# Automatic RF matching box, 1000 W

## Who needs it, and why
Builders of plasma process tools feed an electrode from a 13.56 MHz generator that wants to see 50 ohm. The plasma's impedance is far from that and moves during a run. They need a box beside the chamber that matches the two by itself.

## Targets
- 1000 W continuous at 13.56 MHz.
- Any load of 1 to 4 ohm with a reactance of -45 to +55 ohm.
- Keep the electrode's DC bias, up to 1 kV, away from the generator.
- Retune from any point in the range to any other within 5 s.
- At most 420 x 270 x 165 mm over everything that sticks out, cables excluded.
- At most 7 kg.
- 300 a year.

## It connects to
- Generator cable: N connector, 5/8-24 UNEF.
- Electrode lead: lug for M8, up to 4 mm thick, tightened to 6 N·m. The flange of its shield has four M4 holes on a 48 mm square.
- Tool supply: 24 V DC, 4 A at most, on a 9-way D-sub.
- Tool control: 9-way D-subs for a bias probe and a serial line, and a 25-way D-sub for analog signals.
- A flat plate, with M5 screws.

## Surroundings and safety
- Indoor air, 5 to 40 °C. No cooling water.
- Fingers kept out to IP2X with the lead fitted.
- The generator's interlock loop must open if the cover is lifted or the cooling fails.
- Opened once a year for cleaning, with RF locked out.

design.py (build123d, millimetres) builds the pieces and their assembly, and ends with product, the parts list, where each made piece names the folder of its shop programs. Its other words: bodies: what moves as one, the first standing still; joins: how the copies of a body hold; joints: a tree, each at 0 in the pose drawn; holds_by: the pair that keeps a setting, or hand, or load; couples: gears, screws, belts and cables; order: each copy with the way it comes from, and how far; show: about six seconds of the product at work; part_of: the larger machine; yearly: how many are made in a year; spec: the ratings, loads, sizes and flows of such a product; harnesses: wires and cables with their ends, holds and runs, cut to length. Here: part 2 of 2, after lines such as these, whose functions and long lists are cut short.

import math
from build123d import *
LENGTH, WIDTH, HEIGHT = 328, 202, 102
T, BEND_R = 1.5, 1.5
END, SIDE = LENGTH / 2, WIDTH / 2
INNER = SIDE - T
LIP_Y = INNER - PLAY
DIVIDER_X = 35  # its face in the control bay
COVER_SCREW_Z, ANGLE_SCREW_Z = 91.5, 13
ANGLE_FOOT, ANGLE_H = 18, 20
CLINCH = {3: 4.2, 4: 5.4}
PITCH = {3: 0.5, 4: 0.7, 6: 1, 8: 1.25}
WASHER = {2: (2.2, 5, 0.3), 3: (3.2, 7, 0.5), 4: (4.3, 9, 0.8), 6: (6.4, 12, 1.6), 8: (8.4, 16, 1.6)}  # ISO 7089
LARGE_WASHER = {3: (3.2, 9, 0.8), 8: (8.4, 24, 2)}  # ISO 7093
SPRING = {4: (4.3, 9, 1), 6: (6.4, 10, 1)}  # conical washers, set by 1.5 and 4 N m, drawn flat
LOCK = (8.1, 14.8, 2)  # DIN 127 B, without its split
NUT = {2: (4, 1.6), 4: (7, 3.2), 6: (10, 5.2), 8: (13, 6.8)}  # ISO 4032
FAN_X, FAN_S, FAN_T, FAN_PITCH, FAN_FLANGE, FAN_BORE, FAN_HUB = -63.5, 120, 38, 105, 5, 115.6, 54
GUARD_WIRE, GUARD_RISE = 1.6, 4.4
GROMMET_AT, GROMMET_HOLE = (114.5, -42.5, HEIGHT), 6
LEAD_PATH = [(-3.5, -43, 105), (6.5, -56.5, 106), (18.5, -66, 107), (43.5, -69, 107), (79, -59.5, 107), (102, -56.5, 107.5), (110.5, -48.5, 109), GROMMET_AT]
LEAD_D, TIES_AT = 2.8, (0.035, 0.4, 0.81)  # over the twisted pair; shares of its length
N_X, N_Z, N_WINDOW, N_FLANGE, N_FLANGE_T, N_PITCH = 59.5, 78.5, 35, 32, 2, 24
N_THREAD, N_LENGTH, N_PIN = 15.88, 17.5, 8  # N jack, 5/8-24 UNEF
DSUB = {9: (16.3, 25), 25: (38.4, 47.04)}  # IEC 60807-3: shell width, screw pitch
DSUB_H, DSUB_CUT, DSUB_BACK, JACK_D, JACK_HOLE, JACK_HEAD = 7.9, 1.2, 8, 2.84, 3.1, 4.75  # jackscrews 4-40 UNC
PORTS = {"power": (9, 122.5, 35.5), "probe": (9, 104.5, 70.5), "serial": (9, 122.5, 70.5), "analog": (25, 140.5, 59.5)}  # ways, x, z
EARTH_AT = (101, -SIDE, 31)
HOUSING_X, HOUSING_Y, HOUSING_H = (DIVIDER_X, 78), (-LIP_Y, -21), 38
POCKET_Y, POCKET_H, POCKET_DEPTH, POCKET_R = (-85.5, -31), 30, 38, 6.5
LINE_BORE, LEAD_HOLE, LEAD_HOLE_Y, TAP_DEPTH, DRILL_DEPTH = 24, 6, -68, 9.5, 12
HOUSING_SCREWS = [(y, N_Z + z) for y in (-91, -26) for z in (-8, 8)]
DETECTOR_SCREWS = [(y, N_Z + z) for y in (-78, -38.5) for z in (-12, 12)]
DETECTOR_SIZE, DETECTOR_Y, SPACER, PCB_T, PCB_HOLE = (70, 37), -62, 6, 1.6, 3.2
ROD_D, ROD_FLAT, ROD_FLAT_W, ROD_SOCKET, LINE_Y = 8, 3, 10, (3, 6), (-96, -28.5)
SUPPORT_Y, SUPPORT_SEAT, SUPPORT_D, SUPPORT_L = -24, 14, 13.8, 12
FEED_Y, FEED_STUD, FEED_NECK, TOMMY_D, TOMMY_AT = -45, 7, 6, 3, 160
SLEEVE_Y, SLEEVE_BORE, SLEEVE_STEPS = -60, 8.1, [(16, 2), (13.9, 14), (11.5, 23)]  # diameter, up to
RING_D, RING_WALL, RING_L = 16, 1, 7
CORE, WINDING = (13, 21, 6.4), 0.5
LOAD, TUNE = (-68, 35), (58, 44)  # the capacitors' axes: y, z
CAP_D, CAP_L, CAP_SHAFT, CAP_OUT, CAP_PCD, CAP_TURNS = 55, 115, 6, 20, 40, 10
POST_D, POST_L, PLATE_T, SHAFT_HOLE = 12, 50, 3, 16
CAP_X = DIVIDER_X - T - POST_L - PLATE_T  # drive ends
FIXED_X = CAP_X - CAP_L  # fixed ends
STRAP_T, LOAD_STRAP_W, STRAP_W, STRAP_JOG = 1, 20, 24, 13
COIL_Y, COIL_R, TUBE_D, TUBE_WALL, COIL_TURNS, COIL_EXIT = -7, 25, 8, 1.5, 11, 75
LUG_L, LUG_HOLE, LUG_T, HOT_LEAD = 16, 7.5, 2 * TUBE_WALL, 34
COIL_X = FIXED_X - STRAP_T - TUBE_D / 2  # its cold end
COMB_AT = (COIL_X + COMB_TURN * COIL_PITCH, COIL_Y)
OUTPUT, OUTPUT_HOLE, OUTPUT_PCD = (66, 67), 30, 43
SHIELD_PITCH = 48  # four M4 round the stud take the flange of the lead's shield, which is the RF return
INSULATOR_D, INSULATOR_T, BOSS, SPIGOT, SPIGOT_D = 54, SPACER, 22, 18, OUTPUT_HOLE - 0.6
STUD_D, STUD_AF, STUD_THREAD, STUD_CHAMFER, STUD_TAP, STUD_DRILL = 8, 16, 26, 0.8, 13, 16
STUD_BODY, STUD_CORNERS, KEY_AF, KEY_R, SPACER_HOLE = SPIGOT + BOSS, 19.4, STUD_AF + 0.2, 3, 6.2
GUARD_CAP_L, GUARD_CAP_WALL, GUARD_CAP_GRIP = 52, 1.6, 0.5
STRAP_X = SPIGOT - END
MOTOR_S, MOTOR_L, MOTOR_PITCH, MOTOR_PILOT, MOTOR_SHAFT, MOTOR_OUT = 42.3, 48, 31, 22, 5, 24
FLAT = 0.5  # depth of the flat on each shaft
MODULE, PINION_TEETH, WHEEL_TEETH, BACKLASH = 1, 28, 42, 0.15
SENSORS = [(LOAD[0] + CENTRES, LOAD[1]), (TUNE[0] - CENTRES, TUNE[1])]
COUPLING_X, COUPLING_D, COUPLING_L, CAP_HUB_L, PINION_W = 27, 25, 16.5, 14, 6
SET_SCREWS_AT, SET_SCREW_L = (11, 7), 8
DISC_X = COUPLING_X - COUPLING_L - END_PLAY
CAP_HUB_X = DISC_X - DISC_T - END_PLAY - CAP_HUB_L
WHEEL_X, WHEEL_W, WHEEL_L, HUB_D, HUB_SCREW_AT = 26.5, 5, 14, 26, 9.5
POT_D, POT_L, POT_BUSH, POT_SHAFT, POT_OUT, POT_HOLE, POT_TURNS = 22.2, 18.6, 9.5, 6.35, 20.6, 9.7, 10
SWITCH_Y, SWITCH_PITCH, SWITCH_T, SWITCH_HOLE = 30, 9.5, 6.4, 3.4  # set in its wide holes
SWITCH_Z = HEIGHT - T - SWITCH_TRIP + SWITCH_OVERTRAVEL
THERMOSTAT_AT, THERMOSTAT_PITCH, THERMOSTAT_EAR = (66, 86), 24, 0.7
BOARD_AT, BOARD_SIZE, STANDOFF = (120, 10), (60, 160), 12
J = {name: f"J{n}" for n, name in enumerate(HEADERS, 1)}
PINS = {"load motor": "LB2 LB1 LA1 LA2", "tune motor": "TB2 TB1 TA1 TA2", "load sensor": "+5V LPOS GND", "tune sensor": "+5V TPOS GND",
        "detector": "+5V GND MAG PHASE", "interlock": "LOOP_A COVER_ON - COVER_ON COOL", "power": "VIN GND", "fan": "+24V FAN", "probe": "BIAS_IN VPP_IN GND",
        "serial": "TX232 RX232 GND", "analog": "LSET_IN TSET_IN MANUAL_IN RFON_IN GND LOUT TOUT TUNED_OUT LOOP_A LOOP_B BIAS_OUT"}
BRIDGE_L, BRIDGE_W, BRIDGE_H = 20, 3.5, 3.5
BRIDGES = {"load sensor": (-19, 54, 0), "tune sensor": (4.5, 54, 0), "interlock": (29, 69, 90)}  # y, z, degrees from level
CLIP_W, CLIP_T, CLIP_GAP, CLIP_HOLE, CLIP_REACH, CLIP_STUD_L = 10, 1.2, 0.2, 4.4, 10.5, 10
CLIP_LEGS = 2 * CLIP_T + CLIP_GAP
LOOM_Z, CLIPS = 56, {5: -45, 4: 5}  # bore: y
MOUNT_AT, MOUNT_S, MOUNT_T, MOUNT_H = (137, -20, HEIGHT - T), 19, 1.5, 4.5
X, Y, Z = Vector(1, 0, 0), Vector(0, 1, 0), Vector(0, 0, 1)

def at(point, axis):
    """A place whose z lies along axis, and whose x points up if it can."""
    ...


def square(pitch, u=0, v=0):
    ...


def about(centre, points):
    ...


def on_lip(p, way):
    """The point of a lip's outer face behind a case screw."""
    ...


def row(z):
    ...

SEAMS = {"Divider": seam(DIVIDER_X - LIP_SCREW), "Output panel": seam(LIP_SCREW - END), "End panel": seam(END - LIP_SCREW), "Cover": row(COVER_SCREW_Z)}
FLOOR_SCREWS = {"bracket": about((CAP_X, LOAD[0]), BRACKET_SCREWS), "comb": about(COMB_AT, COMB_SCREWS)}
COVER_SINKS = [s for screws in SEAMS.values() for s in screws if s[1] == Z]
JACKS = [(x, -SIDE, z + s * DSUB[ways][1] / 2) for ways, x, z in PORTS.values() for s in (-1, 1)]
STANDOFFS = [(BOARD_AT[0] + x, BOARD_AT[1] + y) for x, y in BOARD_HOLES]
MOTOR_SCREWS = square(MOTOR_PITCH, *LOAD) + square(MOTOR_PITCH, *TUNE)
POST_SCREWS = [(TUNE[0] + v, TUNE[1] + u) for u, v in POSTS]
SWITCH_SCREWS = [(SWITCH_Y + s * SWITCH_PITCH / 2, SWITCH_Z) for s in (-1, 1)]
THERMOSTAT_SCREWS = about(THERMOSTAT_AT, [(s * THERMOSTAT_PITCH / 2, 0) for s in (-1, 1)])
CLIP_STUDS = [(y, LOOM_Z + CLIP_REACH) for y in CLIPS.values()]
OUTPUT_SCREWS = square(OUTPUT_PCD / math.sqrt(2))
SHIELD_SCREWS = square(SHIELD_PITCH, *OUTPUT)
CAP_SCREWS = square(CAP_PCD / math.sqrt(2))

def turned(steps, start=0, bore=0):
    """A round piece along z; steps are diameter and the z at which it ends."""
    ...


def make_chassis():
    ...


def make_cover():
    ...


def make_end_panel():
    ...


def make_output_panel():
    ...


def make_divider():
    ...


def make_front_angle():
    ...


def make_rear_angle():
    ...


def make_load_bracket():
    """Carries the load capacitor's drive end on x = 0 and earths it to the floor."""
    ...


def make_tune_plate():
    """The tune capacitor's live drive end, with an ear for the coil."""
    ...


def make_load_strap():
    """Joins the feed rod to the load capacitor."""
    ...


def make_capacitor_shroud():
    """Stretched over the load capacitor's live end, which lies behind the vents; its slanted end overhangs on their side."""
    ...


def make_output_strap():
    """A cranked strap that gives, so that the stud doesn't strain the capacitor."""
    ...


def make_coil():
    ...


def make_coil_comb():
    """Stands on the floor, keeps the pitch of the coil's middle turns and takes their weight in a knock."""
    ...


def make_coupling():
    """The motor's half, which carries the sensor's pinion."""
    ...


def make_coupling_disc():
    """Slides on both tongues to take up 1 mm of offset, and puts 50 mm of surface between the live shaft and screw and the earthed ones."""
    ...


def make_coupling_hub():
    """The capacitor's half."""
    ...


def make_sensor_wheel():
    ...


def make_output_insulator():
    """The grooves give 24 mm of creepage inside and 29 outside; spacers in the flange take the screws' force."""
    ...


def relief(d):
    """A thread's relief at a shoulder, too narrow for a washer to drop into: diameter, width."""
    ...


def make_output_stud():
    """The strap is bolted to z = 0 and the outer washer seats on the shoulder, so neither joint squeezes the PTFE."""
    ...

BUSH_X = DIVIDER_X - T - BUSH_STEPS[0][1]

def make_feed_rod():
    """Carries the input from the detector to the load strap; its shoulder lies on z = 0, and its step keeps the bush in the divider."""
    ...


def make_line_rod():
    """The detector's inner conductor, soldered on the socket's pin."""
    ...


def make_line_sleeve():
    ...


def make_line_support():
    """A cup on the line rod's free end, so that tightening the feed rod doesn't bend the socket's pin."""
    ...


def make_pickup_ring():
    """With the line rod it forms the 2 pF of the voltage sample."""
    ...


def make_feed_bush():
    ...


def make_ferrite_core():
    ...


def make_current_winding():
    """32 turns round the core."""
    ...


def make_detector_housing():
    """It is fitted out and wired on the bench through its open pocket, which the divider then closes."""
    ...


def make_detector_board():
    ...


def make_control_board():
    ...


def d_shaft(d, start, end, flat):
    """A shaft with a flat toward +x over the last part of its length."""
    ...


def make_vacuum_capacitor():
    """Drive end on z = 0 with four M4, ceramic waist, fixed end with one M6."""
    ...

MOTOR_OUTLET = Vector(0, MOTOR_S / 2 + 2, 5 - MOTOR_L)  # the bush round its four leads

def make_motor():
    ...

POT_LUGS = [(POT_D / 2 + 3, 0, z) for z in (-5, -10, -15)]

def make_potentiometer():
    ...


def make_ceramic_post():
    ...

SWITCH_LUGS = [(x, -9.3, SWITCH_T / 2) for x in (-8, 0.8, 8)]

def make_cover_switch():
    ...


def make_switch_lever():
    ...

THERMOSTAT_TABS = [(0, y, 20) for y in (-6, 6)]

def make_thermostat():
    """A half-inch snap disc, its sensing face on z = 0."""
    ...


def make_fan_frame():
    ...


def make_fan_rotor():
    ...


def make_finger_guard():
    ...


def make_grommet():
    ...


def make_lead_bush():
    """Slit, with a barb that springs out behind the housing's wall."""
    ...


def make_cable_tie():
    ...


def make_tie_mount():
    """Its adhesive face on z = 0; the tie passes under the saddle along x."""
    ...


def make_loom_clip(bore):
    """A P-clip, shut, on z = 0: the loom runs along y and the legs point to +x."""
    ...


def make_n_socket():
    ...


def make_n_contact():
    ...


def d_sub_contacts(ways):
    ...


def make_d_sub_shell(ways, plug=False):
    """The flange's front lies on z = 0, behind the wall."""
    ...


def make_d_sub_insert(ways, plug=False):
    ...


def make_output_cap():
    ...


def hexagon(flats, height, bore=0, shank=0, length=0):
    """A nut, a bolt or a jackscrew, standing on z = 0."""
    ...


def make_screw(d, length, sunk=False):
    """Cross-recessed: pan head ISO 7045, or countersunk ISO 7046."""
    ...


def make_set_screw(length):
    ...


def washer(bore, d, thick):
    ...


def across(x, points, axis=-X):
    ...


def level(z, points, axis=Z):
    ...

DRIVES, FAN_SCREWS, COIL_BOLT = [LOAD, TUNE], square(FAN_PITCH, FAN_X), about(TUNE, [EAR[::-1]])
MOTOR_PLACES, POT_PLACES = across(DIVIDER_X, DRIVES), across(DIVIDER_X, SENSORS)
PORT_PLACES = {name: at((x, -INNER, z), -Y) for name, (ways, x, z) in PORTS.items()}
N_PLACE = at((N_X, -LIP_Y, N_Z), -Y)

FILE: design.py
CROSSED = Rot(0, 0, 90)  # the motors' flats, set screws and tongues point to +y
FAN_PLACE = Location((FAN_X, 0, HEIGHT))
SWITCH_PLACE = Location(Plane((DIVIDER_X, SWITCH_Y, SWITCH_Z), x_dir=Y, z_dir=X))
THERMOSTAT_PLACE = at((DIVIDER_X, *THERMOSTAT_AT), X)
DETECTOR_PLACE = Location(Plane((HOUSING_X[1] + SPACER, DETECTOR_Y, N_Z), x_dir=Y, z_dir=X))
RING_Y, CORE_Y = SLEEVE_Y - SLEEVE_STEPS[0][1], SLEEVE_Y - SLEEVE_STEPS[1][1]
LEAD = Edge.make_spline([Vector(p) for p in LEAD_PATH], tangents=[(X - Y).normalized(), -Z])
TIES = [Location(Plane(LEAD @ s, x_dir=(LEAD % s).cross(Y), z_dir=LEAD % s)) for s in TIES_AT]
TIES.append(Location(Vector(GROMMET_AT) - Z * 5.3))  # a stop under the grommet against a pull from outside
CLIP_PLACES = {bore: at((END - T, y, LOOM_Z), -X) for bore, y in CLIPS.items()}
INSULATOR_SCREWS = about(OUTPUT, OUTPUT_SCREWS)
LUG_X = -END - BOSS - LARGE_WASHER[8][2] - NUT[8][1]  # the lead's lug, up to 4 thick, lies on this silvered nut


def raised(seats, by):
    return {use: [seat * Pos(0, 0, by) for seat in places] for use, places in seats.items()}


# Screwed joints that carry current: the seats of the plain washers on copper, then for each thread those of its conical washers
TERMINALS = {"tune": across(FIXED_X - STRAP_T, [TUNE]), "load": across(FIXED_X - STRAP_T - LUG_T, [LOAD]),
             "ear": across(CAP_X + PLATE_T, COIL_BOLT, X), "stud": across(STRAP_X + STRAP_T, [OUTPUT], X)}
CONTACTS = {
    4: {"load": across(CAP_X + PLATE_T, about(LOAD, CAP_SCREWS), X), "tune": across(CAP_X + PLATE_T, about(TUNE, CAP_SCREWS), X),
        "feed": across(FIXED_X - STRAP_T, [(FEED_Y, N_Z)]), "earth": [at(EARTH_AT, -Y)], "shield": across(-END, SHIELD_SCREWS)},
    6: raised(TERMINALS, WASHER[6][2])}


def sprung(d, *uses):
    return raised({use: CONTACTS[d][use] for use in uses or CONTACTS[d]}, SPRING[d][2])


# Fasteners: for each kind, its uses and their places
FIT = {
    "Case screw": {**{host: [at(*s) for s in screws if s[1] != Z] for host, screws in SEAMS.items()}, "top": [at(*s) for s in COVER_SINKS],
                   "angles": [at(p + way * T, way) for p, way in row(ANGLE_SCREW_Z)]},
    "Floor screw": {use: level(0, points, -Z) for use, points in FLOOR_SCREWS.items()},
    "Clinch nut M3": {**{host: [at(on_lip(p, way) - way * T, -way) for p, way in screws] for host, screws in SEAMS.items()},
                      "Load bracket": level(T + PLATE_T, FLOOR_SCREWS["bracket"]),
                      "Chassis": [at(p - way * T, -way) for p, way in row(ANGLE_SCREW_Z)]},
    "Clinch nut M4": {"Cover": level(HEIGHT - T, FAN_SCREWS, -Z), "Chassis": [at(Vector(EARTH_AT) + Y * T, Y)], "Output panel": across(T - END, SHIELD_SCREWS, X)},
    "Standoff": {"Chassis": level(0, STANDOFFS)},
    "Clinch stud": {"End panel": across(END, CLIP_STUDS)},
    "Screw M2x12": {"switch": across(DIVIDER_X + SWITCH_T, SWITCH_SCREWS, X)},
    "Washer M2": {"switch": across(DIVIDER_X - T, SWITCH_SCREWS)},
    "Nut M2": {"switch": across(DIVIDER_X - T - WASHER[2][2], SWITCH_SCREWS)},
    "Screw M3x6": {"motors": across(DIVIDER_X - T - WASHER[3][2], MOTOR_SCREWS), "housing": across(DIVIDER_X - T, HOUSING_SCREWS),
                   "board": level(STANDOFF + PCB_T, STANDOFFS), "thermostat": across(DIVIDER_X + THERMOSTAT_EAR, THERMOSTAT_SCREWS, X),
                   "socket": [N_PLACE * Pos(u, v, N_FLANGE_T) for u, v in square(N_PITCH)]},
    "Screw M3x12": {"detector": across(HOUSING_X[1] + SPACER + PCB_T, DETECTOR_SCREWS, X),
                    "output": across(-END - SPACER - LARGE_WASHER[3][2], INSULATOR_SCREWS)},
    "Washer M3": {"motors": across(DIVIDER_X - T, MOTOR_SCREWS)},
    "Large washer M3": {"output": across(-END - SPACER, INSULATOR_SCREWS)},
    "Spacer": {"detector": across(HOUSING_X[1], DETECTOR_SCREWS, X), "output": across(-END, INSULATOR_SCREWS)},
    "Ceramic post": {"tune": across(DIVIDER_X - T, POST_SCREWS)},
    "Screw M4x10": {**sprung(4), "plate": across(CAP_X, POST_SCREWS), "posts": across(DIVIDER_X, POST_SCREWS, X),
                    "fan": level(HEIGHT + FAN_FLANGE + WASHER[4][2], FAN_SCREWS), "guard": level(HEIGHT + FAN_T + GUARD_WIRE, FAN_SCREWS)},
    "Washer M4": {"fan": level(HEIGHT + FAN_FLANGE, FAN_SCREWS), "clips": across(END - T - CLIP_LEGS, CLIP_STUDS)},
    "Nut M4": {"guard": level(HEIGHT + FAN_T - FAN_FLANGE, FAN_SCREWS, -Z), "clips": across(END - T - CLIP_LEGS - WASHER[4][2], CLIP_STUDS)},
    "Set screw": {use: [at(Vector(x, y, z) + way * (d / 2 - FLAT + SET_SCREW_L), way) for y, z in axes] for use, x, d, axes, way in (
        ("motors", COUPLING_X - SET_SCREWS_AT[0], MOTOR_SHAFT, DRIVES, Y), ("capacitors", CAP_HUB_X + SET_SCREWS_AT[1], CAP_SHAFT, DRIVES, Z),
        ("wheels", WHEEL_X - HUB_SCREW_AT, POT_SHAFT, SENSORS, Z))},
    "Washer M6": TERMINALS,
    **{f"Conical washer M{d}": seats for d, seats in CONTACTS.items()},
    "Bolt M6x10": sprung(6, "tune"),
    "Bolt M6x14": sprung(6, "load", "stud"),
    "Bolt M6x16": {"ear": across(CAP_X - LUG_T, COIL_BOLT)},
    "Nut M6": sprung(6, "ear"),
    "Large washer M8": {"stud": across(-END - BOSS, [OUTPUT])},
    "Washer M8": {"lead": across(LUG_X, [OUTPUT])},
    "Lock washer M8": {"lead": across(LUG_X - WASHER[8][2], [OUTPUT])},
    "Nut M8": {"stud": across(LUG_X + NUT[8][1], [OUTPUT]), "lead": across(LUG_X - WASHER[8][2] - LOCK[2], [OUTPUT])},
}
FIT["Clinch nut M3"]["Output panel"] += across(T - END, INSULATOR_SCREWS, X)
FIT["Clinch nut M3"]["Divider"] += across(DIVIDER_X - T, THERMOSTAT_SCREWS)


def fitted(kind, shape):
    return [place * shape for places in FIT[kind].values() for place in places]


def named(kind, use):
    """The copies of one use of a fastener, with their places."""
    every = [(key, place) for key, places in FIT[kind].items() for place in places]
    return [(f"{kind}-{n}", place) for n, (key, place) in enumerate(every, 1) if key == use]


# Order of assembly
def put(names, way=None, travel=30):
    return {"put": names.split(", ")} | ({} if way is None else {"from": way, "travel": travel})


def fasten(kind, use, travel=12, sense=1):
    """Steps that bring fasteners in along their own axes."""
    ways = {}
    for name, place in named(kind, use):
        ways.setdefault(tuple(round(sense * c) for c in place.z_axis.direction), []).append(name)
    return [{"put": names, "from": way, "travel": travel} for way, names in ways.items()]


def contact(kind, use):
    """Steps for a contact's washers and the screw or nut on them."""
    size = kind.split()[1][:2]
    return fasten(f"Washer {size}", use) + fasten(f"Conical washer {size}", use) + fasten(kind, use, 15)


def reach_in(kind, use, travel):
    """Steps for fasteners between the fan's flanges: back along the axis, then out to the nearer side."""
    return [{"put": [name], "path": [place.z_axis.direction * travel, Y * math.copysign(20, place.position.Y)]} for name, place in named(kind, use)]


def group(name, *steps):
    return {"group": name, "steps": list(steps)}


def clinched(host):
    return [put(f"{host}-1"), *fasten("Clinch nut M3", host, 4), *fasten("Clinch nut M4", host, 4)]


ORDER = [
    *clinched("Chassis"), *fasten("Standoff", "Chassis", 14, -1),
    group("tune", put("Tune capacitor-1, Tune shaft-1"), put("Tune plate-1", X), *contact("Screw M4x10", "tune"),
          *fasten("Ceramic post", "tune", 20, -1), *fasten("Screw M4x10", "plate"), put("Coupling hub-2", X)),
    group("divider", *clinched("Divider"),
          put("Motor-1, Motor shaft-1", X), put("Motor-2, Motor shaft-2", X), *fasten("Washer M3", "motors"), *fasten("Screw M3x6", "motors"),
          put("Coupling-1, Coupling-2", -X), *fasten("Set screw", "motors"),
          put("Potentiometer-1, Potentiometer shaft-1", X), put("Potentiometer-2, Potentiometer shaft-2", X), put("Panel nut-1, Panel nut-2", -X),
          put("Sensor wheel-1, Sensor wheel-2", -X), *fasten("Set screw", "wheels"),
          put("Cover switch-1, Switch lever-1", X), *fasten("Screw M2x12", "switch"), *fasten("Washer M2", "switch", 5), *fasten("Nut M2", "switch", 5),
          put("Thermostat-1", X), *fasten("Screw M3x6", "thermostat"),
          put("Coupling disc-1, Coupling disc-2", -X), put("@tune", -X), *fasten("Screw M4x10", "posts")),
    put("@divider", Z, 110), *fasten("Case screw", "Divider"),
    group("toroid", put("Ferrite core-1"), {"put": ["Current winding-1"], "in_place": "wound"}),
    group("pickups", put("Line sleeve-1"), put("Pickup ring-1", -Y), put("@toroid", -Y)),
    group("line", put("N socket-1, N dielectric-1, N contact-1"), put("Line rod-1", Y), put("@pickups", Y, 60)),
    group("detector", put("Detector housing-1"), put("Lead bush-1", X, 10), {"put": ["Line support-1"], "path": [-15 * Y, -40 * X]},
          put("@line", -Y, 80), *fasten("Screw M3x6", "socket"),
          *fasten("Spacer", "detector"), put("Detector board-1", X), *fasten("Screw M3x12", "detector")),
    {"put": ["@detector"], "path": [20 * Y, 50 * Z]}, *fasten("Screw M3x6", "housing"),
    group("feed", put("Feed rod-1"), put("Feed bush-1", X, 45)), put("@feed", -X, 40),
    group("load", *clinched("Load bracket"), put("Load capacitor-1, Load shaft-1", -X), *contact("Screw M4x10", "load"), put("Coupling hub-1", X),
          put("Capacitor shroud-1", -X, 60)),
    put("@load", -X, 190), *fasten("Floor screw", "bracket"), *fasten("Set screw", "capacitors"),
    put("Load strap-1", -X), *contact("Screw M4x10", "feed"),
    put("Coil comb-1", Z, 110), *fasten("Floor screw", "comb"),
    {"put": ["Coil-1"], "path": [7 * Z, -5 * X, 3 * (Y + Z), 80 * Z]},
    *contact("Bolt M6x14", "load"), *fasten("Bolt M6x16", "ear", 17), *contact("Nut M6", "ear"),
    group("terminal", put("Output stud-1"), put("Output strap-1", X), *contact("Bolt M6x14", "stud")),
    put("@terminal", -X), *contact("Bolt M6x10", "tune"),  # through the open end, with the stud set by a gauge
    group("output", *clinched("Output panel"), put("Output insulator-1", -X),
          *fasten("Spacer", "output"), *fasten("Large washer M3", "output"), *fasten("Screw M3x12", "output"), *contact("Screw M4x10", "shield")),
    put("@output", -X, 75), *fasten("Case screw", "Output panel"),
    *fasten("Large washer M8", "stud", 30), *fasten("Nut M8", "stud", 30),
    *fasten("Washer M8", "lead", 25), *fasten("Lock washer M8", "lead", 25), *fasten("Nut M8", "lead", 25),
    put("Control board-1", X, 80), *fasten("Screw M3x6", "board"),
    put("Power plug-1, Power plug insert-1", Y, 12), put("Socket 9-1, Socket 9 insert-1", Y, 12), put("Socket 9-2, Socket 9 insert-2", Y, 12),
    put("Socket 25-1, Socket 25 insert-1", Y, 12), put(", ".join(f"Jackscrew-{n + 1}" for n in range(len(JACKS))), -Y),
    *contact("Screw M4x10", "earth"),
    group("end", *clinched("End panel"), *fasten("Clinch stud", "End panel", 12, -1)), put("@end", X), *fasten("Case screw", "End panel"),
    put("Loom clip 5-1, Loom clip 4-1", -X, 12), *fasten("Washer M4", "clips"), *fasten("Nut M4", "clips"),
    put("Front angle-1", -Y), put("Rear angle-1", Y), *fasten("Case screw", "angles"),
    group("cover", *clinched("Cover"), put("Grommet-1", Z), put("Tie mount-1", -Z), put("Fan frame-1, Fan rotor-1, Fan hub-1", Z),
          *reach_in("Washer M4", "fan", 2), *reach_in("Screw M4x10", "fan", 11),
          put("Finger guard-1", Z), *fasten("Screw M4x10", "guard"), *reach_in("Nut M4", "guard", 5),
          {"put": [f"Cable tie-{n + 1}" for n in range(len(TIES))], "in_place": "tied"}),
    put("@cover", Z), *fasten("Case screw", "top"), *fasten("Case screw", "Cover"), put("Output cap-1", -X, 40),
]


# Wiring: all but the fan's lead lies in the control bay and the detector, and no wire enters the RF bay or crosses a joint
# Each solder lug and cup takes a heat-shrink sleeve, left undrawn
DIVIDER_BUILT, DETECTOR_BUILT, BOARD_IN, CLIPS_SHUT = (named(*use)[-1][0] for use in (
    ("Screw M3x6", "thermostat"), ("Screw M3x12", "detector"), ("Screw M3x6", "board"), ("Nut M4", "clips")))
PORTS_IN = "Jackscrew-1"
PORT_PINS = {"power": (1, 5), "probe": (1, 2, 5), "serial": (2, 3, 5), "analog": range(1, 12)}  # serial: RS-232 as DCE, which sends on pin 2


def plug(name, after=BOARD_IN, **more):
    """The crimp housing on a header of the control board."""
    return {J[name]: {"board": "Control board-1", "ref": J[name], "after": after, **more}}


def pads(*refs):
    """Wires come through the detector board from behind, and are soldered and trimmed on its open side."""
    return {ref: {"board": "Detector board-1", "ref": ref, "out": -X} for ref in refs}


def terminals(copy, by, place, points, out):
    pins = {str(pin): (place * Pos(p)).position for pin, p in points}
    return {"on": copy, "by": by, "at": sum(pins.values(), Vector()) / len(pins), "out": out, "pins": pins}


def cups(port, copy, male=False):
    """A D-sub's solder cups, numbered to IEC 60807-3: a plug counts from the other end."""
    contacts = enumerate(d_sub_contacts(PORTS[port][0]), 1)
    return {port: terminals(copy, "solder", PORT_PLACES[port], [(n, (-x if male else x, y, -DSUB_BACK)) for n, (x, y) in contacts if n in PORT_PINS[port]], Y)}


def neck(port, along):
    """Where the twist ends behind a D-sub, and the wires fan out to their cups."""
    ways, x, z = PORTS[port]
    return {f"{port} neck": {"at": Vector(x, DSUB_BACK - INNER + 7, z) + Vector(along) * 7, "along": along}}


def bridge_tie(name, bundle):
    y, z, turn = BRIDGES[name]
    return {"tie": {"tie": "Divider-1", "at": (DIVIDER_X + BRIDGE_H + bundle / 2, y, z), "along": Z if turn else Y}}


def twisted(*via):
    return {"via": via, "cover": "twisted"}


def wires(name, far, size, colours, amps):
    """One wire from each used pin of a header, in turn, to the pins of the far ends."""
    near = [(net, f"{J[name]}.{n}") for n, net in enumerate(PINS[name].split(), 1) if net != "-"]
    ends = [f"{end}.{pin}" for end, pins in far.items() for pin in pins]
    return [[*start, end, f"{size} {colour}", amps] for start, end, colour in zip(near, ends, colours.split(), strict=True)]


def port_wires(port, *kind):
    return wires(port, {port: PORT_PINS[port]}, *kind)


def motor_lead(n, name, *way):
    """The motor's own leads, cut short: black and green are coil A, red and blue coil B."""
    leads = {lead: MOTOR_OUTLET + X * 1.5 * (k - 1.5) for k, lead in enumerate(("B2", "B1", "A1", "A2"))}
    return {"name": name.capitalize(), "after": DIVIDER_BUILT,
            "ends": {"motor": terminals(f"Motor-{n}", "lead", MOTOR_PLACES[n - 1], leads.items(), Y)} | plug(name),
            "runs": [twisted("motor", *way, J[name])],
            "wires": wires(name, {"motor": leads}, "AWG24", "blue red black green", 1.5)}


def sensor_lead(n, name, out, *way):
    """The wires leave the lugs sideways, toward their tie; the wiper is the rear lug."""
    lugs = zip(("CW", "CCW", "wiper"), POT_LUGS)
    return {"name": name.capitalize(), "after": DIVIDER_BUILT,
            "ends": {"pot": terminals(f"Potentiometer-{n}", "solder", Pos(out - Z) * POT_PLACES[n - 1], lugs, out)} | plug(name),
            "holds": bridge_tie(name, 2.2),
            "runs": [["pot", 18, "tie"], twisted("tie", *way, J[name])],
            "wires": wires(name, {"pot": ("CW", "wiper", "CCW")}, "AWG26", "red yellow black", 0.001)}


HARNESSES = [
    motor_lead(1, "load motor", 55, (81, -34, 39), (90, -36, 45), (95, -41, 36)),
    motor_lead(2, "tune motor", 70, (86, 91, 45), (95, 76, 46), (95, 61, 37)),
    sensor_lead(1, "load sensor", Y, 85, (50, -11, 54), (85, -15, 48)),
    sensor_lead(2, "tune sensor", -Y, 90, (50, -2, 54), (85, 17, 48)),
    {"name": "Interlock", "after": DIVIDER_BUILT,  # the cover holds the switch's NO contact shut; the thermostat takes insulated receptacles
     "ends": {"switch": terminals("Cover switch-1", "solder", SWITCH_PLACE, zip(("COM", "NO"), SWITCH_LUGS), -Z),
              "thermostat": terminals("Thermostat-1", "spade 6.3", THERMOSTAT_PLACE, enumerate(THERMOSTAT_TABS, 1), X)} | plug("interlock"),
     "holds": bridge_tie("interlock", 3.8),
     "runs": [["switch", 14, "tie"], {"via": ["thermostat", 85, (82, 54, 86), (62, 38, 86), (45, 30, 81), "tie"], "cover": "ties"},
              twisted("tie", 88, (55, 29, 61), (85, 30, 51), J["interlock"])],
     "wires": wires("interlock", {"switch": ("COM", "NO"), "thermostat": (1, 2)}, "AWG22", "orange orange violet violet", 0.1)},
    {"name": "Current sample", "after": DETECTOR_BUILT,  # the winding's own ends, short and of one length, through the lead bush
     "ends": {"winding": terminals("Current winding-1", "lead", Pos(N_X + CORE[1] / 2 - 1, CORE_Y, N_Z), (("start", -2 * Z), ("finish", 2 * Z)), Y)} | pads("J2", "J4"),
     "runs": [["winding", 21, *[(x, LEAD_HOLE_Y, N_Z + z) for x in (DIVIDER_X + POCKET_DEPTH, HOUSING_X[1])], pad] for z, pad in ((-1, "J2"), (1, "J4"))],
     "wires": [[net, f"winding.{end}", f"{pad}.1", "AWG26 enamel brown", 0.14] for net, end, pad in (("IA", "start", "J2"), ("IB", "finish", "J4"))]},
    {"name": "Voltage sample", "after": DETECTOR_BUILT,  # soldered to the ring before the line goes into its housing
     "ends": {"ring": {"on": "Pickup ring-1", "by": "solder", "at": (N_X + RING_D / 2, LEAD_HOLE_Y, N_Z), "out": X, "after": "Pickup ring-1"}} | pads("J3"),
     "runs": [["ring", 16.5, "J3"]],
     "wires": [["V", "ring.1", "J3.1", "AWG26 PTFE white", 0.04]]},
    {"name": "Detector", "after": BOARD_IN,
     "ends": {"detector": {"board": "Detector board-1", "ref": "J1"}} | plug("detector"),
     "runs": [twisted("detector", 85, (108, -24, 70), (98, -5, 45), J["detector"])],
     "wires": wires("detector", {"detector": range(1, 5)}, "AWG26", "red black white green", 0.02)},
    {"name": "Power", "after": PORTS_IN,
     "ends": cups("power", "Power plug insert-1", male=True) | plug("power", PORTS_IN),
     "holds": neck("power", (0.2, 1, 0.4)),
     "runs": [["power", 14, "power neck"], twisted("power neck", 52, (131, -64, 47), (142, -56, 45), J["power"])],
     "wires": port_wires("power", "AWG20", "red black", 3)},
    {"name": "Ports", "after": PORTS_IN,  # soldered to its sockets on the bench, plugged through the open end, and clipped once the end panel is on
     "ends": cups("probe", "Socket 9 insert-1") | cups("serial", "Socket 9 insert-2") | cups("analog", "Socket 25 insert-1")
             | plug("probe", PORTS_IN) | plug("serial", PORTS_IN) | plug("analog", PORTS_IN),
     "holds": neck("probe", (0.5, 1, -0.1)) | neck("serial", (0.5, 1, 0)) | {"fork": {"at": (153, -63, LOOM_Z + 1), "along": X + Y}}
              | {f"clip {bore}": {"by": f"Loom clip {bore}-1", "at": place.position - X * (bore / 2 + CLIP_T), "along": Y, "after": CLIPS_SHUT}
                 for bore, place in CLIP_PLACES.items()},
     "runs": [["probe", 14, "probe neck"], twisted("probe neck", 52, "fork"), ["serial", 14, "serial neck"], twisted("serial neck", 35, "fork"),
              ["analog", 32, "fork", 20, "clip 5", 50.5, "clip 4", 58, J["analog"]], twisted("clip 5", 57, J["probe"]), twisted("clip 5", 68, J["serial"])],
     "wires": port_wires("probe", "AWG26", "violet grey black", 0.001) + port_wires("serial", "AWG26", "green white black", 0.01)
              + port_wires("analog", "AWG26", "brown red pink yellow black green blue grey orange orange white", 0.1)},
    {"name": "Fan", "after": "Cable tie-1",  # its housing goes on behind the grommet; the loop from the mount lets the cover lift and slide off the plug
     "ends": {"fan": {"on": "Fan frame-1", "by": "lead", "at": LEAD @ 0, "out": LEAD % 0, "row": Z, "pitch": LEAD_D / 2}} | plug("fan", "@cover", fitted_in_place=True),
     "holds": {"stop": {"by": f"Cable tie-{len(TIES)}", "at": TIES[-1].position, "along": Z},
               "mount": {"tie": "Tie mount-1", "at": Vector(MOUNT_AT) - Z * (MOUNT_H + LEAD_D / 2), "along": Y}},
     "runs": [twisted("fan", 147, *[LEAD @ (k / 20) for k in range(1, 21)], "stop") | {"dressed": True},
              twisted("stop", 42, (122, -39, 87), "mount", 150, (134, 15, 85), (128, 5, 62), (138, -25, 48), J["fan"])],
     "wires": wires("fan", {"fan": (1, 2)}, "AWG24", "red black", 0.28)},
]


# Pieces
def thread(d, start, end, male=False, pitch=None):
    return {"male": male, "d": d, "pitch": pitch or PITCH[d], "from": start, "to": end}


def made(material, finish, *names, **more):
    return {name: {"folder": name.lower().replace(" ", "_"), "material": material, "finish": finish, **more} for name in names}


def bought(name, material, finish, grams, *threads, **more):
    return {"bought": name, "material": material, "finish": finish, "grams": grams, **more} | ({"threads": threads} if threads else {})


def capacitor(role, rating):
    name = f"variable vacuum capacitor {rating} 94 A, {CAP_TURNS} turns, tapped drive flange"
    return {f"{role} capacitor": bought(name, "copper and ceramic", "silver", 774, thread(6, (0, 0, CAP_L), (0, 0, CAP_L - 8)),
                                        *[thread(4, (u, v, 0), (u, v, 8)) for u, v in CAP_SCREWS]),
            f"{role} shaft": bought(name, "stainless steel 303", "ground steel", 7)}


def d_sub(piece, ways, kind):
    name = f"D-sub {kind}, {ways} ways, solder cups, 5 A"
    return {piece: bought(name, "steel", "nickel", 6, *[thread(JACK_D, (x, 0, 0), (x, 0, -4), pitch=0.635) for x in (-DSUB[ways][1] / 2, DSUB[ways][1] / 2)]),
            f"{piece} insert": bought(name, "pbt", "black plastic", 3)}


FAN = "brushless fan 120 x 38, 24 V 6.7 W, 185 m3/h, steel hub"
MOTOR = "hybrid stepper motor NEMA 17, 48 long, 2 A, 0.55 N m"
POT = "ten-turn wirewound potentiometer 10k, 22 mm, flatted shaft 6.35"
SWITCH = "lever microswitch 5 A 250 V, solder lugs"
N_JACK = "N jack, 50 ohm, square flange 32, solder pin"
STANDARD = {"Clinch nut M3": "CLINCH M3", "Clinch nut M4": "CLINCH M4", "Standoff": "STANDOFF M3x12", "Clinch stud": f"STUD M4x{CLIP_STUD_L}",
            "Set screw": f"ISO4026 M4x{SET_SCREW_L}",
            **{kind: f"{norm} {kind.split()[1]}" for kind in FIT for word, norm in (("Screw", "ISO7045"), ("Bolt", "ISO4017"), ("Nut", "ISO4032"), ("Washer", "ISO7089"))
               if kind.startswith(word) and "M8" not in kind}}

if __name__ == "__main__":
    assembly = Compound(children=[
        Location() * make_chassis(),  # Chassis-1
        Location() * make_cover(),  # Cover-1
        Location((END, 0, 0)) * make_end_panel(),  # End panel-1
        Location((-END, 0, 0), (0, 0, 180)) * make_output_panel(),  # Output panel-1
        Location((DIVIDER_X, 0, 0)) * make_divider(),  # Divider-1
        Location((0, -SIDE, 0)) * make_front_angle(),  # Front angle-1
        Location((0, SIDE, 0)) * make_rear_angle(),  # Rear angle-1
        FAN_PLACE * make_fan_frame(),  # Fan frame-1
        FAN_PLACE * make_fan_rotor(),  # Fan rotor-1
        FAN_PLACE * turned([(FAN_HUB - 4, FAN_T - 1.5)], FAN_T - 2),  # Fan hub-1
        FAN_PLACE * Pos(0, 0, FAN_T) * make_finger_guard(),  # Finger guard-1
        Location(GROMMET_AT) * make_grommet(),  # Grommet-1
        *[place * make_cable_tie() for place in TIES],  # Cable tie
        at(MOUNT_AT, -Z) * make_tie_mount(),  # Tie mount-1
        N_PLACE * make_n_socket(),  # N socket-1
        N_PLACE * turned([(8.06, N_LENGTH - 9.2)], bore=3.04),  # N dielectric-1
        N_PLACE * make_n_contact(),  # N contact-1
        Location() * make_detector_housing(),  # Detector housing-1
        at((HOUSING_X[1], LEAD_HOLE_Y, N_Z), X) * make_lead_bush(),  # Lead bush-1
        DETECTOR_PLACE * make_detector_board(),  # Detector board-1
        at((N_X, LINE_Y[0], N_Z), Y) * make_line_rod(),  # Line rod-1
        at((N_X, SLEEVE_Y, N_Z), -Y) * make_line_sleeve(),  # Line sleeve-1
        at((N_X, SUPPORT_Y, N_Z), -Y) * make_line_support(),  # Line support-1
        at((N_X, RING_Y, N_Z), -Y) * make_pickup_ring(),  # Pickup ring-1
        at((N_X, CORE_Y, N_Z), -Y) * make_ferrite_core(),  # Ferrite core-1
        at((N_X, CORE_Y, N_Z), -Y) * make_current_winding(),  # Current winding-1
        at((N_X - ROD_FLAT, FEED_Y, N_Z), -X) * make_feed_rod(),  # Feed rod-1
        at((BUSH_X, FEED_Y, N_Z), X) * make_feed_bush(),  # Feed bush-1
        Location((CAP_X, LOAD[0], T)) * make_load_bracket(),  # Load bracket-1
        at((CAP_X, *LOAD), -X) * make_vacuum_capacitor(),  # Load capacitor-1
        at((CAP_X, *LOAD), X) * d_shaft(CAP_SHAFT, -12, CAP_OUT, 14),  # Load shaft-1
        at((FIXED_X, *LOAD), -X) * make_load_strap(),  # Load strap-1
        at((FIXED_X, *LOAD), -X) * make_capacitor_shroud(),  # Capacitor shroud-1
        Location(Plane((COIL_X, COIL_Y, LOAD[1] + COIL_R), x_dir=-Z, z_dir=X)) * make_coil(),  # Coil-1
        Location((*COMB_AT, T)) * make_coil_comb(),  # Coil comb-1
        at((CAP_X + PLATE_T, *TUNE), -X) * make_tune_plate(),  # Tune plate-1
        at((CAP_X, *TUNE), -X) * make_vacuum_capacitor(),  # Tune capacitor-1
        at((CAP_X, *TUNE), X) * d_shaft(CAP_SHAFT, -12, CAP_OUT, 14),  # Tune shaft-1
        Location(Plane((FIXED_X, *TUNE), x_dir=Vector(0, *OUTPUT) - Vector(0, *TUNE), z_dir=-X)) * make_output_strap(),  # Output strap-1
        at((-END, *OUTPUT), -X) * make_output_insulator(),  # Output insulator-1
        at((STRAP_X, *OUTPUT), -X) * make_output_stud(),  # Output stud-1
        at((-END, *OUTPUT), -X) * make_output_cap(),  # Output cap-1
        *[place * make_motor() for place in MOTOR_PLACES],  # Motor
        *[place * CROSSED * d_shaft(MOTOR_SHAFT, -10, MOTOR_OUT, 15) for place in MOTOR_PLACES],  # Motor shaft
        *[place * CROSSED * make_coupling() for place in across(COUPLING_X, DRIVES)],  # Coupling
        *[place * make_coupling_disc() for place in across(DISC_X, DRIVES)],  # Coupling disc
        *[place * make_coupling_hub() for place in across(CAP_HUB_X, DRIVES, X)],  # Coupling hub
        *[place * make_potentiometer() for place in POT_PLACES],  # Potentiometer
        *[place * d_shaft(POT_SHAFT, -8, POT_OUT, 10) for place in POT_PLACES],  # Potentiometer shaft
        *[place * hexagon(12.7, 2.4, POT_BUSH) for place in across(DIVIDER_X - T, SENSORS)],  # Panel nut
        *[place * make_sensor_wheel() for place in across(WHEEL_X, SENSORS)],  # Sensor wheel
        SWITCH_PLACE * make_cover_switch(),  # Cover switch-1
        SWITCH_PLACE * make_switch_lever(),  # Switch lever-1
        THERMOSTAT_PLACE * make_thermostat(),  # Thermostat-1
        Location((*BOARD_AT, STANDOFF)) * make_control_board(),  # Control board-1
        PORT_PLACES["power"] * make_d_sub_shell(9, plug=True),  # Power plug-1
        PORT_PLACES["power"] * make_d_sub_insert(9, plug=True),  # Power plug insert-1
        *[PORT_PLACES[port] * make_d_sub_shell(9) for port in ("probe", "serial")],  # Socket 9
        *[PORT_PLACES[port] * make_d_sub_insert(9) for port in ("probe", "serial")],  # Socket 9 insert

        PORT_PLACES["analog"] * make_d_sub_shell(25),  # Socket 25-1
        PORT_PLACES["analog"] * make_d_sub_insert(25),  # Socket 25 insert-1
        *[at(p, -Y) * hexagon(JACK_HEAD, JACK_HEAD, JACK_D, JACK_D, 6) for p in JACKS],  # Jackscrew
        CLIP_PLACES[5] * make_loom_clip(5),  # Loom clip 5-1
        CLIP_PLACES[4] * make_loom_clip(4),  # Loom clip 4-1
        *fitted("Ceramic post", make_ceramic_post()),  # Ceramic post
        *fitted("Case screw", make_screw(3, 6, sunk=True)),  # Case screw
        *fitted("Floor screw", make_screw(3, 10, sunk=True)),  # Floor screw
        *fitted("Clinch nut M3", turned([(CLINCH[3], 0), (6.3, 1.5)], -0.9, 3)),  # Clinch nut M3
        *fitted("Clinch nut M4", turned([(CLINCH[4], 0), (7.9, 2)], -0.9, 4)),  # Clinch nut M4
        *fitted("Standoff", washer(3, CLINCH[3], STANDOFF)),  # Standoff
        *fitted("Clinch stud", turned([(4, CLIP_STUD_L)])),  # Clinch stud
        *fitted("Spacer", washer(PCB_HOLE, 6, SPACER)),  # Spacer
        *fitted("Screw M2x12", make_screw(2, 12)),  # Screw M2x12
        *fitted("Screw M3x6", make_screw(3, 6)),  # Screw M3x6
        *fitted("Screw M3x12", make_screw(3, 12)),  # Screw M3x12
        *fitted("Screw M4x10", make_screw(4, 10)),  # Screw M4x10
        *fitted("Set screw", make_set_screw(SET_SCREW_L)),  # Set screw
        *fitted("Bolt M6x10", hexagon(10, 4, 0, 6, 10)),  # Bolt M6x10
        *fitted("Bolt M6x14", hexagon(10, 4, 0, 6, 14)),  # Bolt M6x14
        *fitted("Bolt M6x16", hexagon(10, 4, 0, 6, 16)),  # Bolt M6x16
        *fitted("Nut M2", hexagon(*NUT[2], 2)),  # Nut M2
        *fitted("Nut M4", hexagon(*NUT[4], 4)),  # Nut M4
        *fitted("Nut M6", hexagon(*NUT[6], 6)),  # Nut M6
        *fitted("Nut M8", hexagon(*NUT[8], 8)),  # Nut M8
        *fitted("Washer M2", washer(*WASHER[2])),  # Washer M2
        *fitted("Washer M3", washer(*WASHER[3])),  # Washer M3
        *fitted("Washer M4", washer(*WASHER[4])),  # Washer M4
        *fitted("Washer M6", washer(*WASHER[6])),  # Washer M6
        *fitted("Washer M8", washer(*WASHER[8])),  # Washer M8
        *fitted("Large washer M3", washer(*LARGE_WASHER[3])),  # Large washer M3
        *fitted("Large washer M8", washer(*LARGE_WASHER[8])),  # Large washer M8
        *fitted("Conical washer M4", washer(*SPRING[4])),  # Conical washer M4
        *fitted("Conical washer M6", washer(*SPRING[6])),  # Conical washer M6
        *fitted("Lock washer M8", washer(*LOCK)),  # Lock washer M8
    ])

product = {
    "name": "Automatic RF matching network, 1000 W",
    "yearly": 300,
    "part_of": "plasma process tool",
    "pieces": {
        **made("aluminium 5052-H32", "brushed aluminium", "Chassis", "Cover", "End panel", "Output panel", "Divider", "Front angle", "Rear angle", "Load bracket"),
        **made("aluminium 6061-T6", "aluminium", "Detector housing"),
        **made("copper", "silver", "Coil", "Tune plate", "Load strap", "Output strap"),
        **made("brass C360", "silver", "Output stud", threads=[
            thread(6, (0, 0, 0), (0, 0, STUD_TAP)), thread(STUD_D, (0, 0, STUD_BODY + relief(STUD_D)[1]), (0, 0, STUD_BODY + STUD_THREAD), male=True)]),
        **made("brass C360", "silver", "Feed rod", threads=[thread(4, (0, 0, -relief(4)[1]), (0, 0, -FEED_STUD), male=True)]),
        **made("brass C360", "silver", "Line rod", threads=[thread(4, (0, -ROD_FLAT, FEED_Y - LINE_Y[0]), (0, ROD_D / 2, FEED_Y - LINE_Y[0]))]),
        **made("brass C260", "brass", "Pickup ring"),
        **made("PTFE", "white plastic", "Output insulator", "Feed bush", "Line support", "Coupling disc"),
        **made("PEI", "#c8922e plastic", "Coil comb"),
        **made("silicone", "#b5482f rubber", "Capacitor shroud"),
        **made("PEEK", "#b9a583 plastic", "Coupling", "Coupling hub", "Line sleeve"),
        **made("acetal (POM)", "white plastic", "Sensor wheel"),
        **made("copper winding", "copper", "Current winding"),
        **made("FR4", "green plastic", "Control board", "Detector board"),
        **capacitor("Load", "200 to 2000 pF, 3 kV test, 1.8 kV working,"), **capacitor("Tune", "25 to 250 pF, 15 kV test, 9 kV working,"),
        "Ceramic post": bought("steatite standoff insulator 12 x 50, M4", "ceramic steatite", "white ceramic", 15,
                               thread(4, (0, 0, 0), (0, 0, 10)), thread(4, (0, 0, POST_L), (0, 0, POST_L - 10))),
        "Ferrite core": bought("ferrite ring core NiZn 21 x 13 x 6.4", "ferrite NiZn", "dark grey plastic", 7),
        "Motor": bought(MOTOR, "steel and aluminium", "black paint", 366, *[thread(3, (u, v, 0), (u, v, -4.5)) for u, v in square(MOTOR_PITCH)]),
        "Motor shaft": bought(MOTOR, "stainless steel 303", "ground steel", 4),
        "Potentiometer": bought(POT, "pbt and brass", "blue plastic", 16, thread(POT_BUSH, (0, 0, 0), (0, 0, 8), True, 0.794)),
        "Potentiometer shaft": bought(POT, "stainless steel 303", "ground steel", 6),
        "Panel nut": bought("panel nut 3/8-32", "brass", "nickel", 1.5, thread(POT_BUSH, (0, 0, 0), (0, 0, 2.4), pitch=0.794)),
        "Cover switch": bought(SWITCH, "pbt", "black plastic", 1.6),
        "Switch lever": bought(SWITCH, "stainless steel 301", "stainless steel", 0.15),
        "Thermostat": bought("bimetal disc thermostat, 60 C, opens when hot, gold contacts", "phenolic and aluminium", "black plastic", 6),
        "Fan frame": bought(FAN, "pbt, glass-filled", "black plastic", 180),
        "Fan rotor": bought(FAN, "pbt, glass-filled", "black plastic", 116),
        "Fan hub": bought(FAN, "steel", "zinc steel", 8),
        "Finger guard": bought("wire finger guard for a 120 mm frame", "steel", "chrome", 40),
        "Grommet": bought("rubber grommet for a 6 mm hole, 6 x 4, 1.5 mm panel", "rubber", "black rubber", 0.23, flexible=True),
        "Lead bush": bought("nylon snap bush for a 6 mm hole, 5 mm wall", "pa66", "natural white nylon", 0.14),
        "Cable tie": bought("cable tie 2.5 x 100, nylon, 80 N", "pa66", "natural white nylon", 0.3, flexible=True),
        **{f"Loom clip {bore}": bought(f"nylon P-clip {bore} mm, 10 wide, M4, black", "pa6", "black plastic", 0.6, flexible=True) for bore in CLIPS},
        "Tie mount": bought("self-adhesive cable tie mount 19 x 19, nylon, acrylic adhesive", "pa66", "natural white nylon", 0.9),
        "Output cap": bought("push-on vinyl protective cap 54 x 50", "soft PVC", "#0a68b8 plastic", 12, flexible=True),
        "N socket": bought(N_JACK, "brass", "nickel", 36, thread(N_THREAD, (0, 0, 10.5), (0, 0, N_LENGTH - 1.8), True, 1.058)),
        "N dielectric": bought(N_JACK, "PTFE", "white plastic", 1),
        "N contact": bought(N_JACK, "beryllium copper", "gold", 1),
        **d_sub("Power plug", 9, "plug"), **d_sub("Socket 9", 9, "socket"), **d_sub("Socket 25", 25, "socket"),
        "Jackscrew": bought("hexagon jackscrew 4-40 UNC", "steel", "nickel", 0.8,
                            thread(JACK_D, (0, 0, 0), (0, 0, -6), True, 0.635), thread(JACK_D, (0, 0, JACK_HEAD), (0, 0, 0.5), pitch=0.635)),
        "Case screw": bought("countersunk cross-head screw ISO 7046 M3 x 6", "stainless steel 304", "stainless steel", 0.4, thread(3, (0, 0, -1.5), (0, 0, -6), True)),
        "Floor screw": bought("countersunk cross-head screw ISO 7046 M3 x 10", "stainless steel 304", "stainless steel", 0.6, thread(3, (0, 0, -1.5), (0, 0, -10), True)),
        "Spacer": bought("aluminium round spacer M3 x 6, plain, outside 6", "aluminium", "aluminium", 0.3),
        "Conical washer M4": bought("conical washer DIN 6796 for M4", "stainless steel 301", "stainless steel", 0.4),
        "Conical washer M6": bought("conical safety washer VS for M6, 6.4 x 10 x 1", "stainless steel 301", "stainless steel", 0.4),
        "Large washer M3": bought("large washer ISO 7093 for M3, 9 x 0.8", "stainless steel 304", "stainless steel", 0.35),
        "Large washer M8": bought("large washer ISO 7093 for M8, 24 x 2, silver-plated brass", "brass", "silver", 6.7),
        "Washer M8": bought("plain washer ISO 7089 for M8, silver-plated brass", "brass", "silver", 2),
        "Nut M8": bought("hexagon nut ISO 4032 M8, silver-plated brass", "brass", "silver", 5.5, thread(STUD_D, (0, 0, 0), (0, 0, NUT[8][1]))),
        "Lock washer M8": bought("spring lock washer M8, DIN 127 B, 8.1 x 14.8 x 2", "stainless steel 301", "stainless steel", 1.6),
        **{kind: {"bought": norm, "finish": "stainless steel"} for kind, norm in STANDARD.items()},
    },
    "bodies": {
        "frame": ["Chassis-1"],
        "rotor": ["Fan rotor-1", "Fan hub-1"],
        **{f"{role.lower()} drive": [f"Motor shaft-{n}", f"Coupling-{n}", f"Coupling disc-{n}", f"Coupling hub-{n}", f"{role} shaft-1", f"Set screw-{n}", f"Set screw-{n + 2}"]
           for n, role in ((1, "Load"), (2, "Tune"))},  # the disc also slides on its tongues when the shafts are offset
        **{f"{role} wheel": [f"Potentiometer shaft-{n}", f"Sensor wheel-{n}", f"Set screw-{n + 4}"] for n, role in ((1, "load"), (2, "tune"))},
    },
    "joins": [
        *[[name, f"{host}-1", "press"] for kind in ("Clinch nut M3", "Clinch nut M4", "Standoff", "Clinch stud") for host in FIT[kind] for name, place in named(kind, host)],
        ["N dielectric-1", "N socket-1", "press"], ["N contact-1", "N dielectric-1", "press"],  # captive in the jack as sold
        ["Line rod-1", "N contact-1", "solder"],  # soft solder, in a jig that sets the flat's distance and turn
        ["Line sleeve-1", "Line rod-1", "glue"], ["Pickup ring-1", "Line sleeve-1", "glue"],
        ["Current winding-1", "Ferrite core-1", "glue"], ["Current winding-1", "Line sleeve-1", "glue"],
        ["Output cap-1", "Output insulator-1", "press"],  # pushed on for transport; in use the lead's shield is screwed on over the stud
        ["Capacitor shroud-1", "Load capacitor-1", "press"],
        ["Lead bush-1", "Detector housing-1", "snap"], ["Grommet-1", "Cover-1", "snap"],
        ["Tie mount-1", "Cover-1", "glue"],  # its own acrylic adhesive, on degreased sheet
        # Set screws, panel nuts and the screws of floor, motors, posts, fan, guard, switch, clips and insulator also take a thread lock fit for plastics
    ],
    "joints": [
        {"name": "fan", "type": "hinge", "on": "frame", "moves": "rotor", "at": [FAN_X, 0, HEIGHT + 15], "axis": Z},
        *[{"name": role, "type": "hinge", "on": "frame", "moves": f"{role} drive", "at": [DIVIDER_X, *axis], "axis": X, "range": [-180 * CAP_TURNS, 180 * CAP_TURNS],
           "holds_by": [f"{role.title()} shaft-1", f"{role.title()} capacitor-1"]}  # its own lead screw locks itself and has the end stops
          for role, axis in zip(("load", "tune"), DRIVES)],
        *[{"name": f"{role} sensor", "type": "hinge", "on": "frame", "moves": f"{role} wheel", "at": [DIVIDER_X, *axis], "axis": X,
           "range": [-180 * POT_TURNS, 180 * POT_TURNS]}
          for role, axis in zip(("load", "tune"), SENSORS)],
    ],
    "couples": [{"follows": f"{role} sensor", "drive": role, "ratio": -PINION_TEETH / WHEEL_TEETH, "between": [f"Sensor wheel-{n}", f"Coupling-{n}"]}
                for n, role in ((1, "load"), (2, "tune"))],
    "harnesses": HARNESSES,
    "order": ORDER,
    "show": [{"move": {"fan": 1800, "load": 1620, "tune": -1440}, "seconds": 2.5, "steady": True},
             {"move": {"fan": 3240, "load": -540, "tune": 720}, "seconds": 2, "steady": True},
             {"move": {"fan": 4320, "load": -180, "tune": 360}, "seconds": 1.5, "steady": True}],
    "spec": {"volts": 24, "watts": 72, "rf_watts": 1000, "rf_mhz": 13.56, "range_c": [5, 40], "grams": 5500,
             "size": [LENGTH + GUARD_CAP_L, WIDTH + 2 * ANGLE_FOOT, 146.5],
             "mates": [["N socket-1", "N jack", [N_X, -LIP_Y - N_LENGTH, N_Z], -Y], ["Cover-1", "holes 105"], ["Output stud-1", "M8"], ["Output panel-1", f"holes {SHIELD_PITCH}"],
                       ["Power plug-1", "D-sub 9"], ["Socket 9-1", "D-sub 9"], ["Socket 9-2", "D-sub 9"], ["Socket 25-1", "D-sub 25"],
                       *[["Divider-1", "NEMA 17 mount", [DIVIDER_X, *axis], X] for axis in DRIVES]],
             "loads": [{"joint": role, "newton_metres": 0.2} for role in ("load", "tune")]},
}
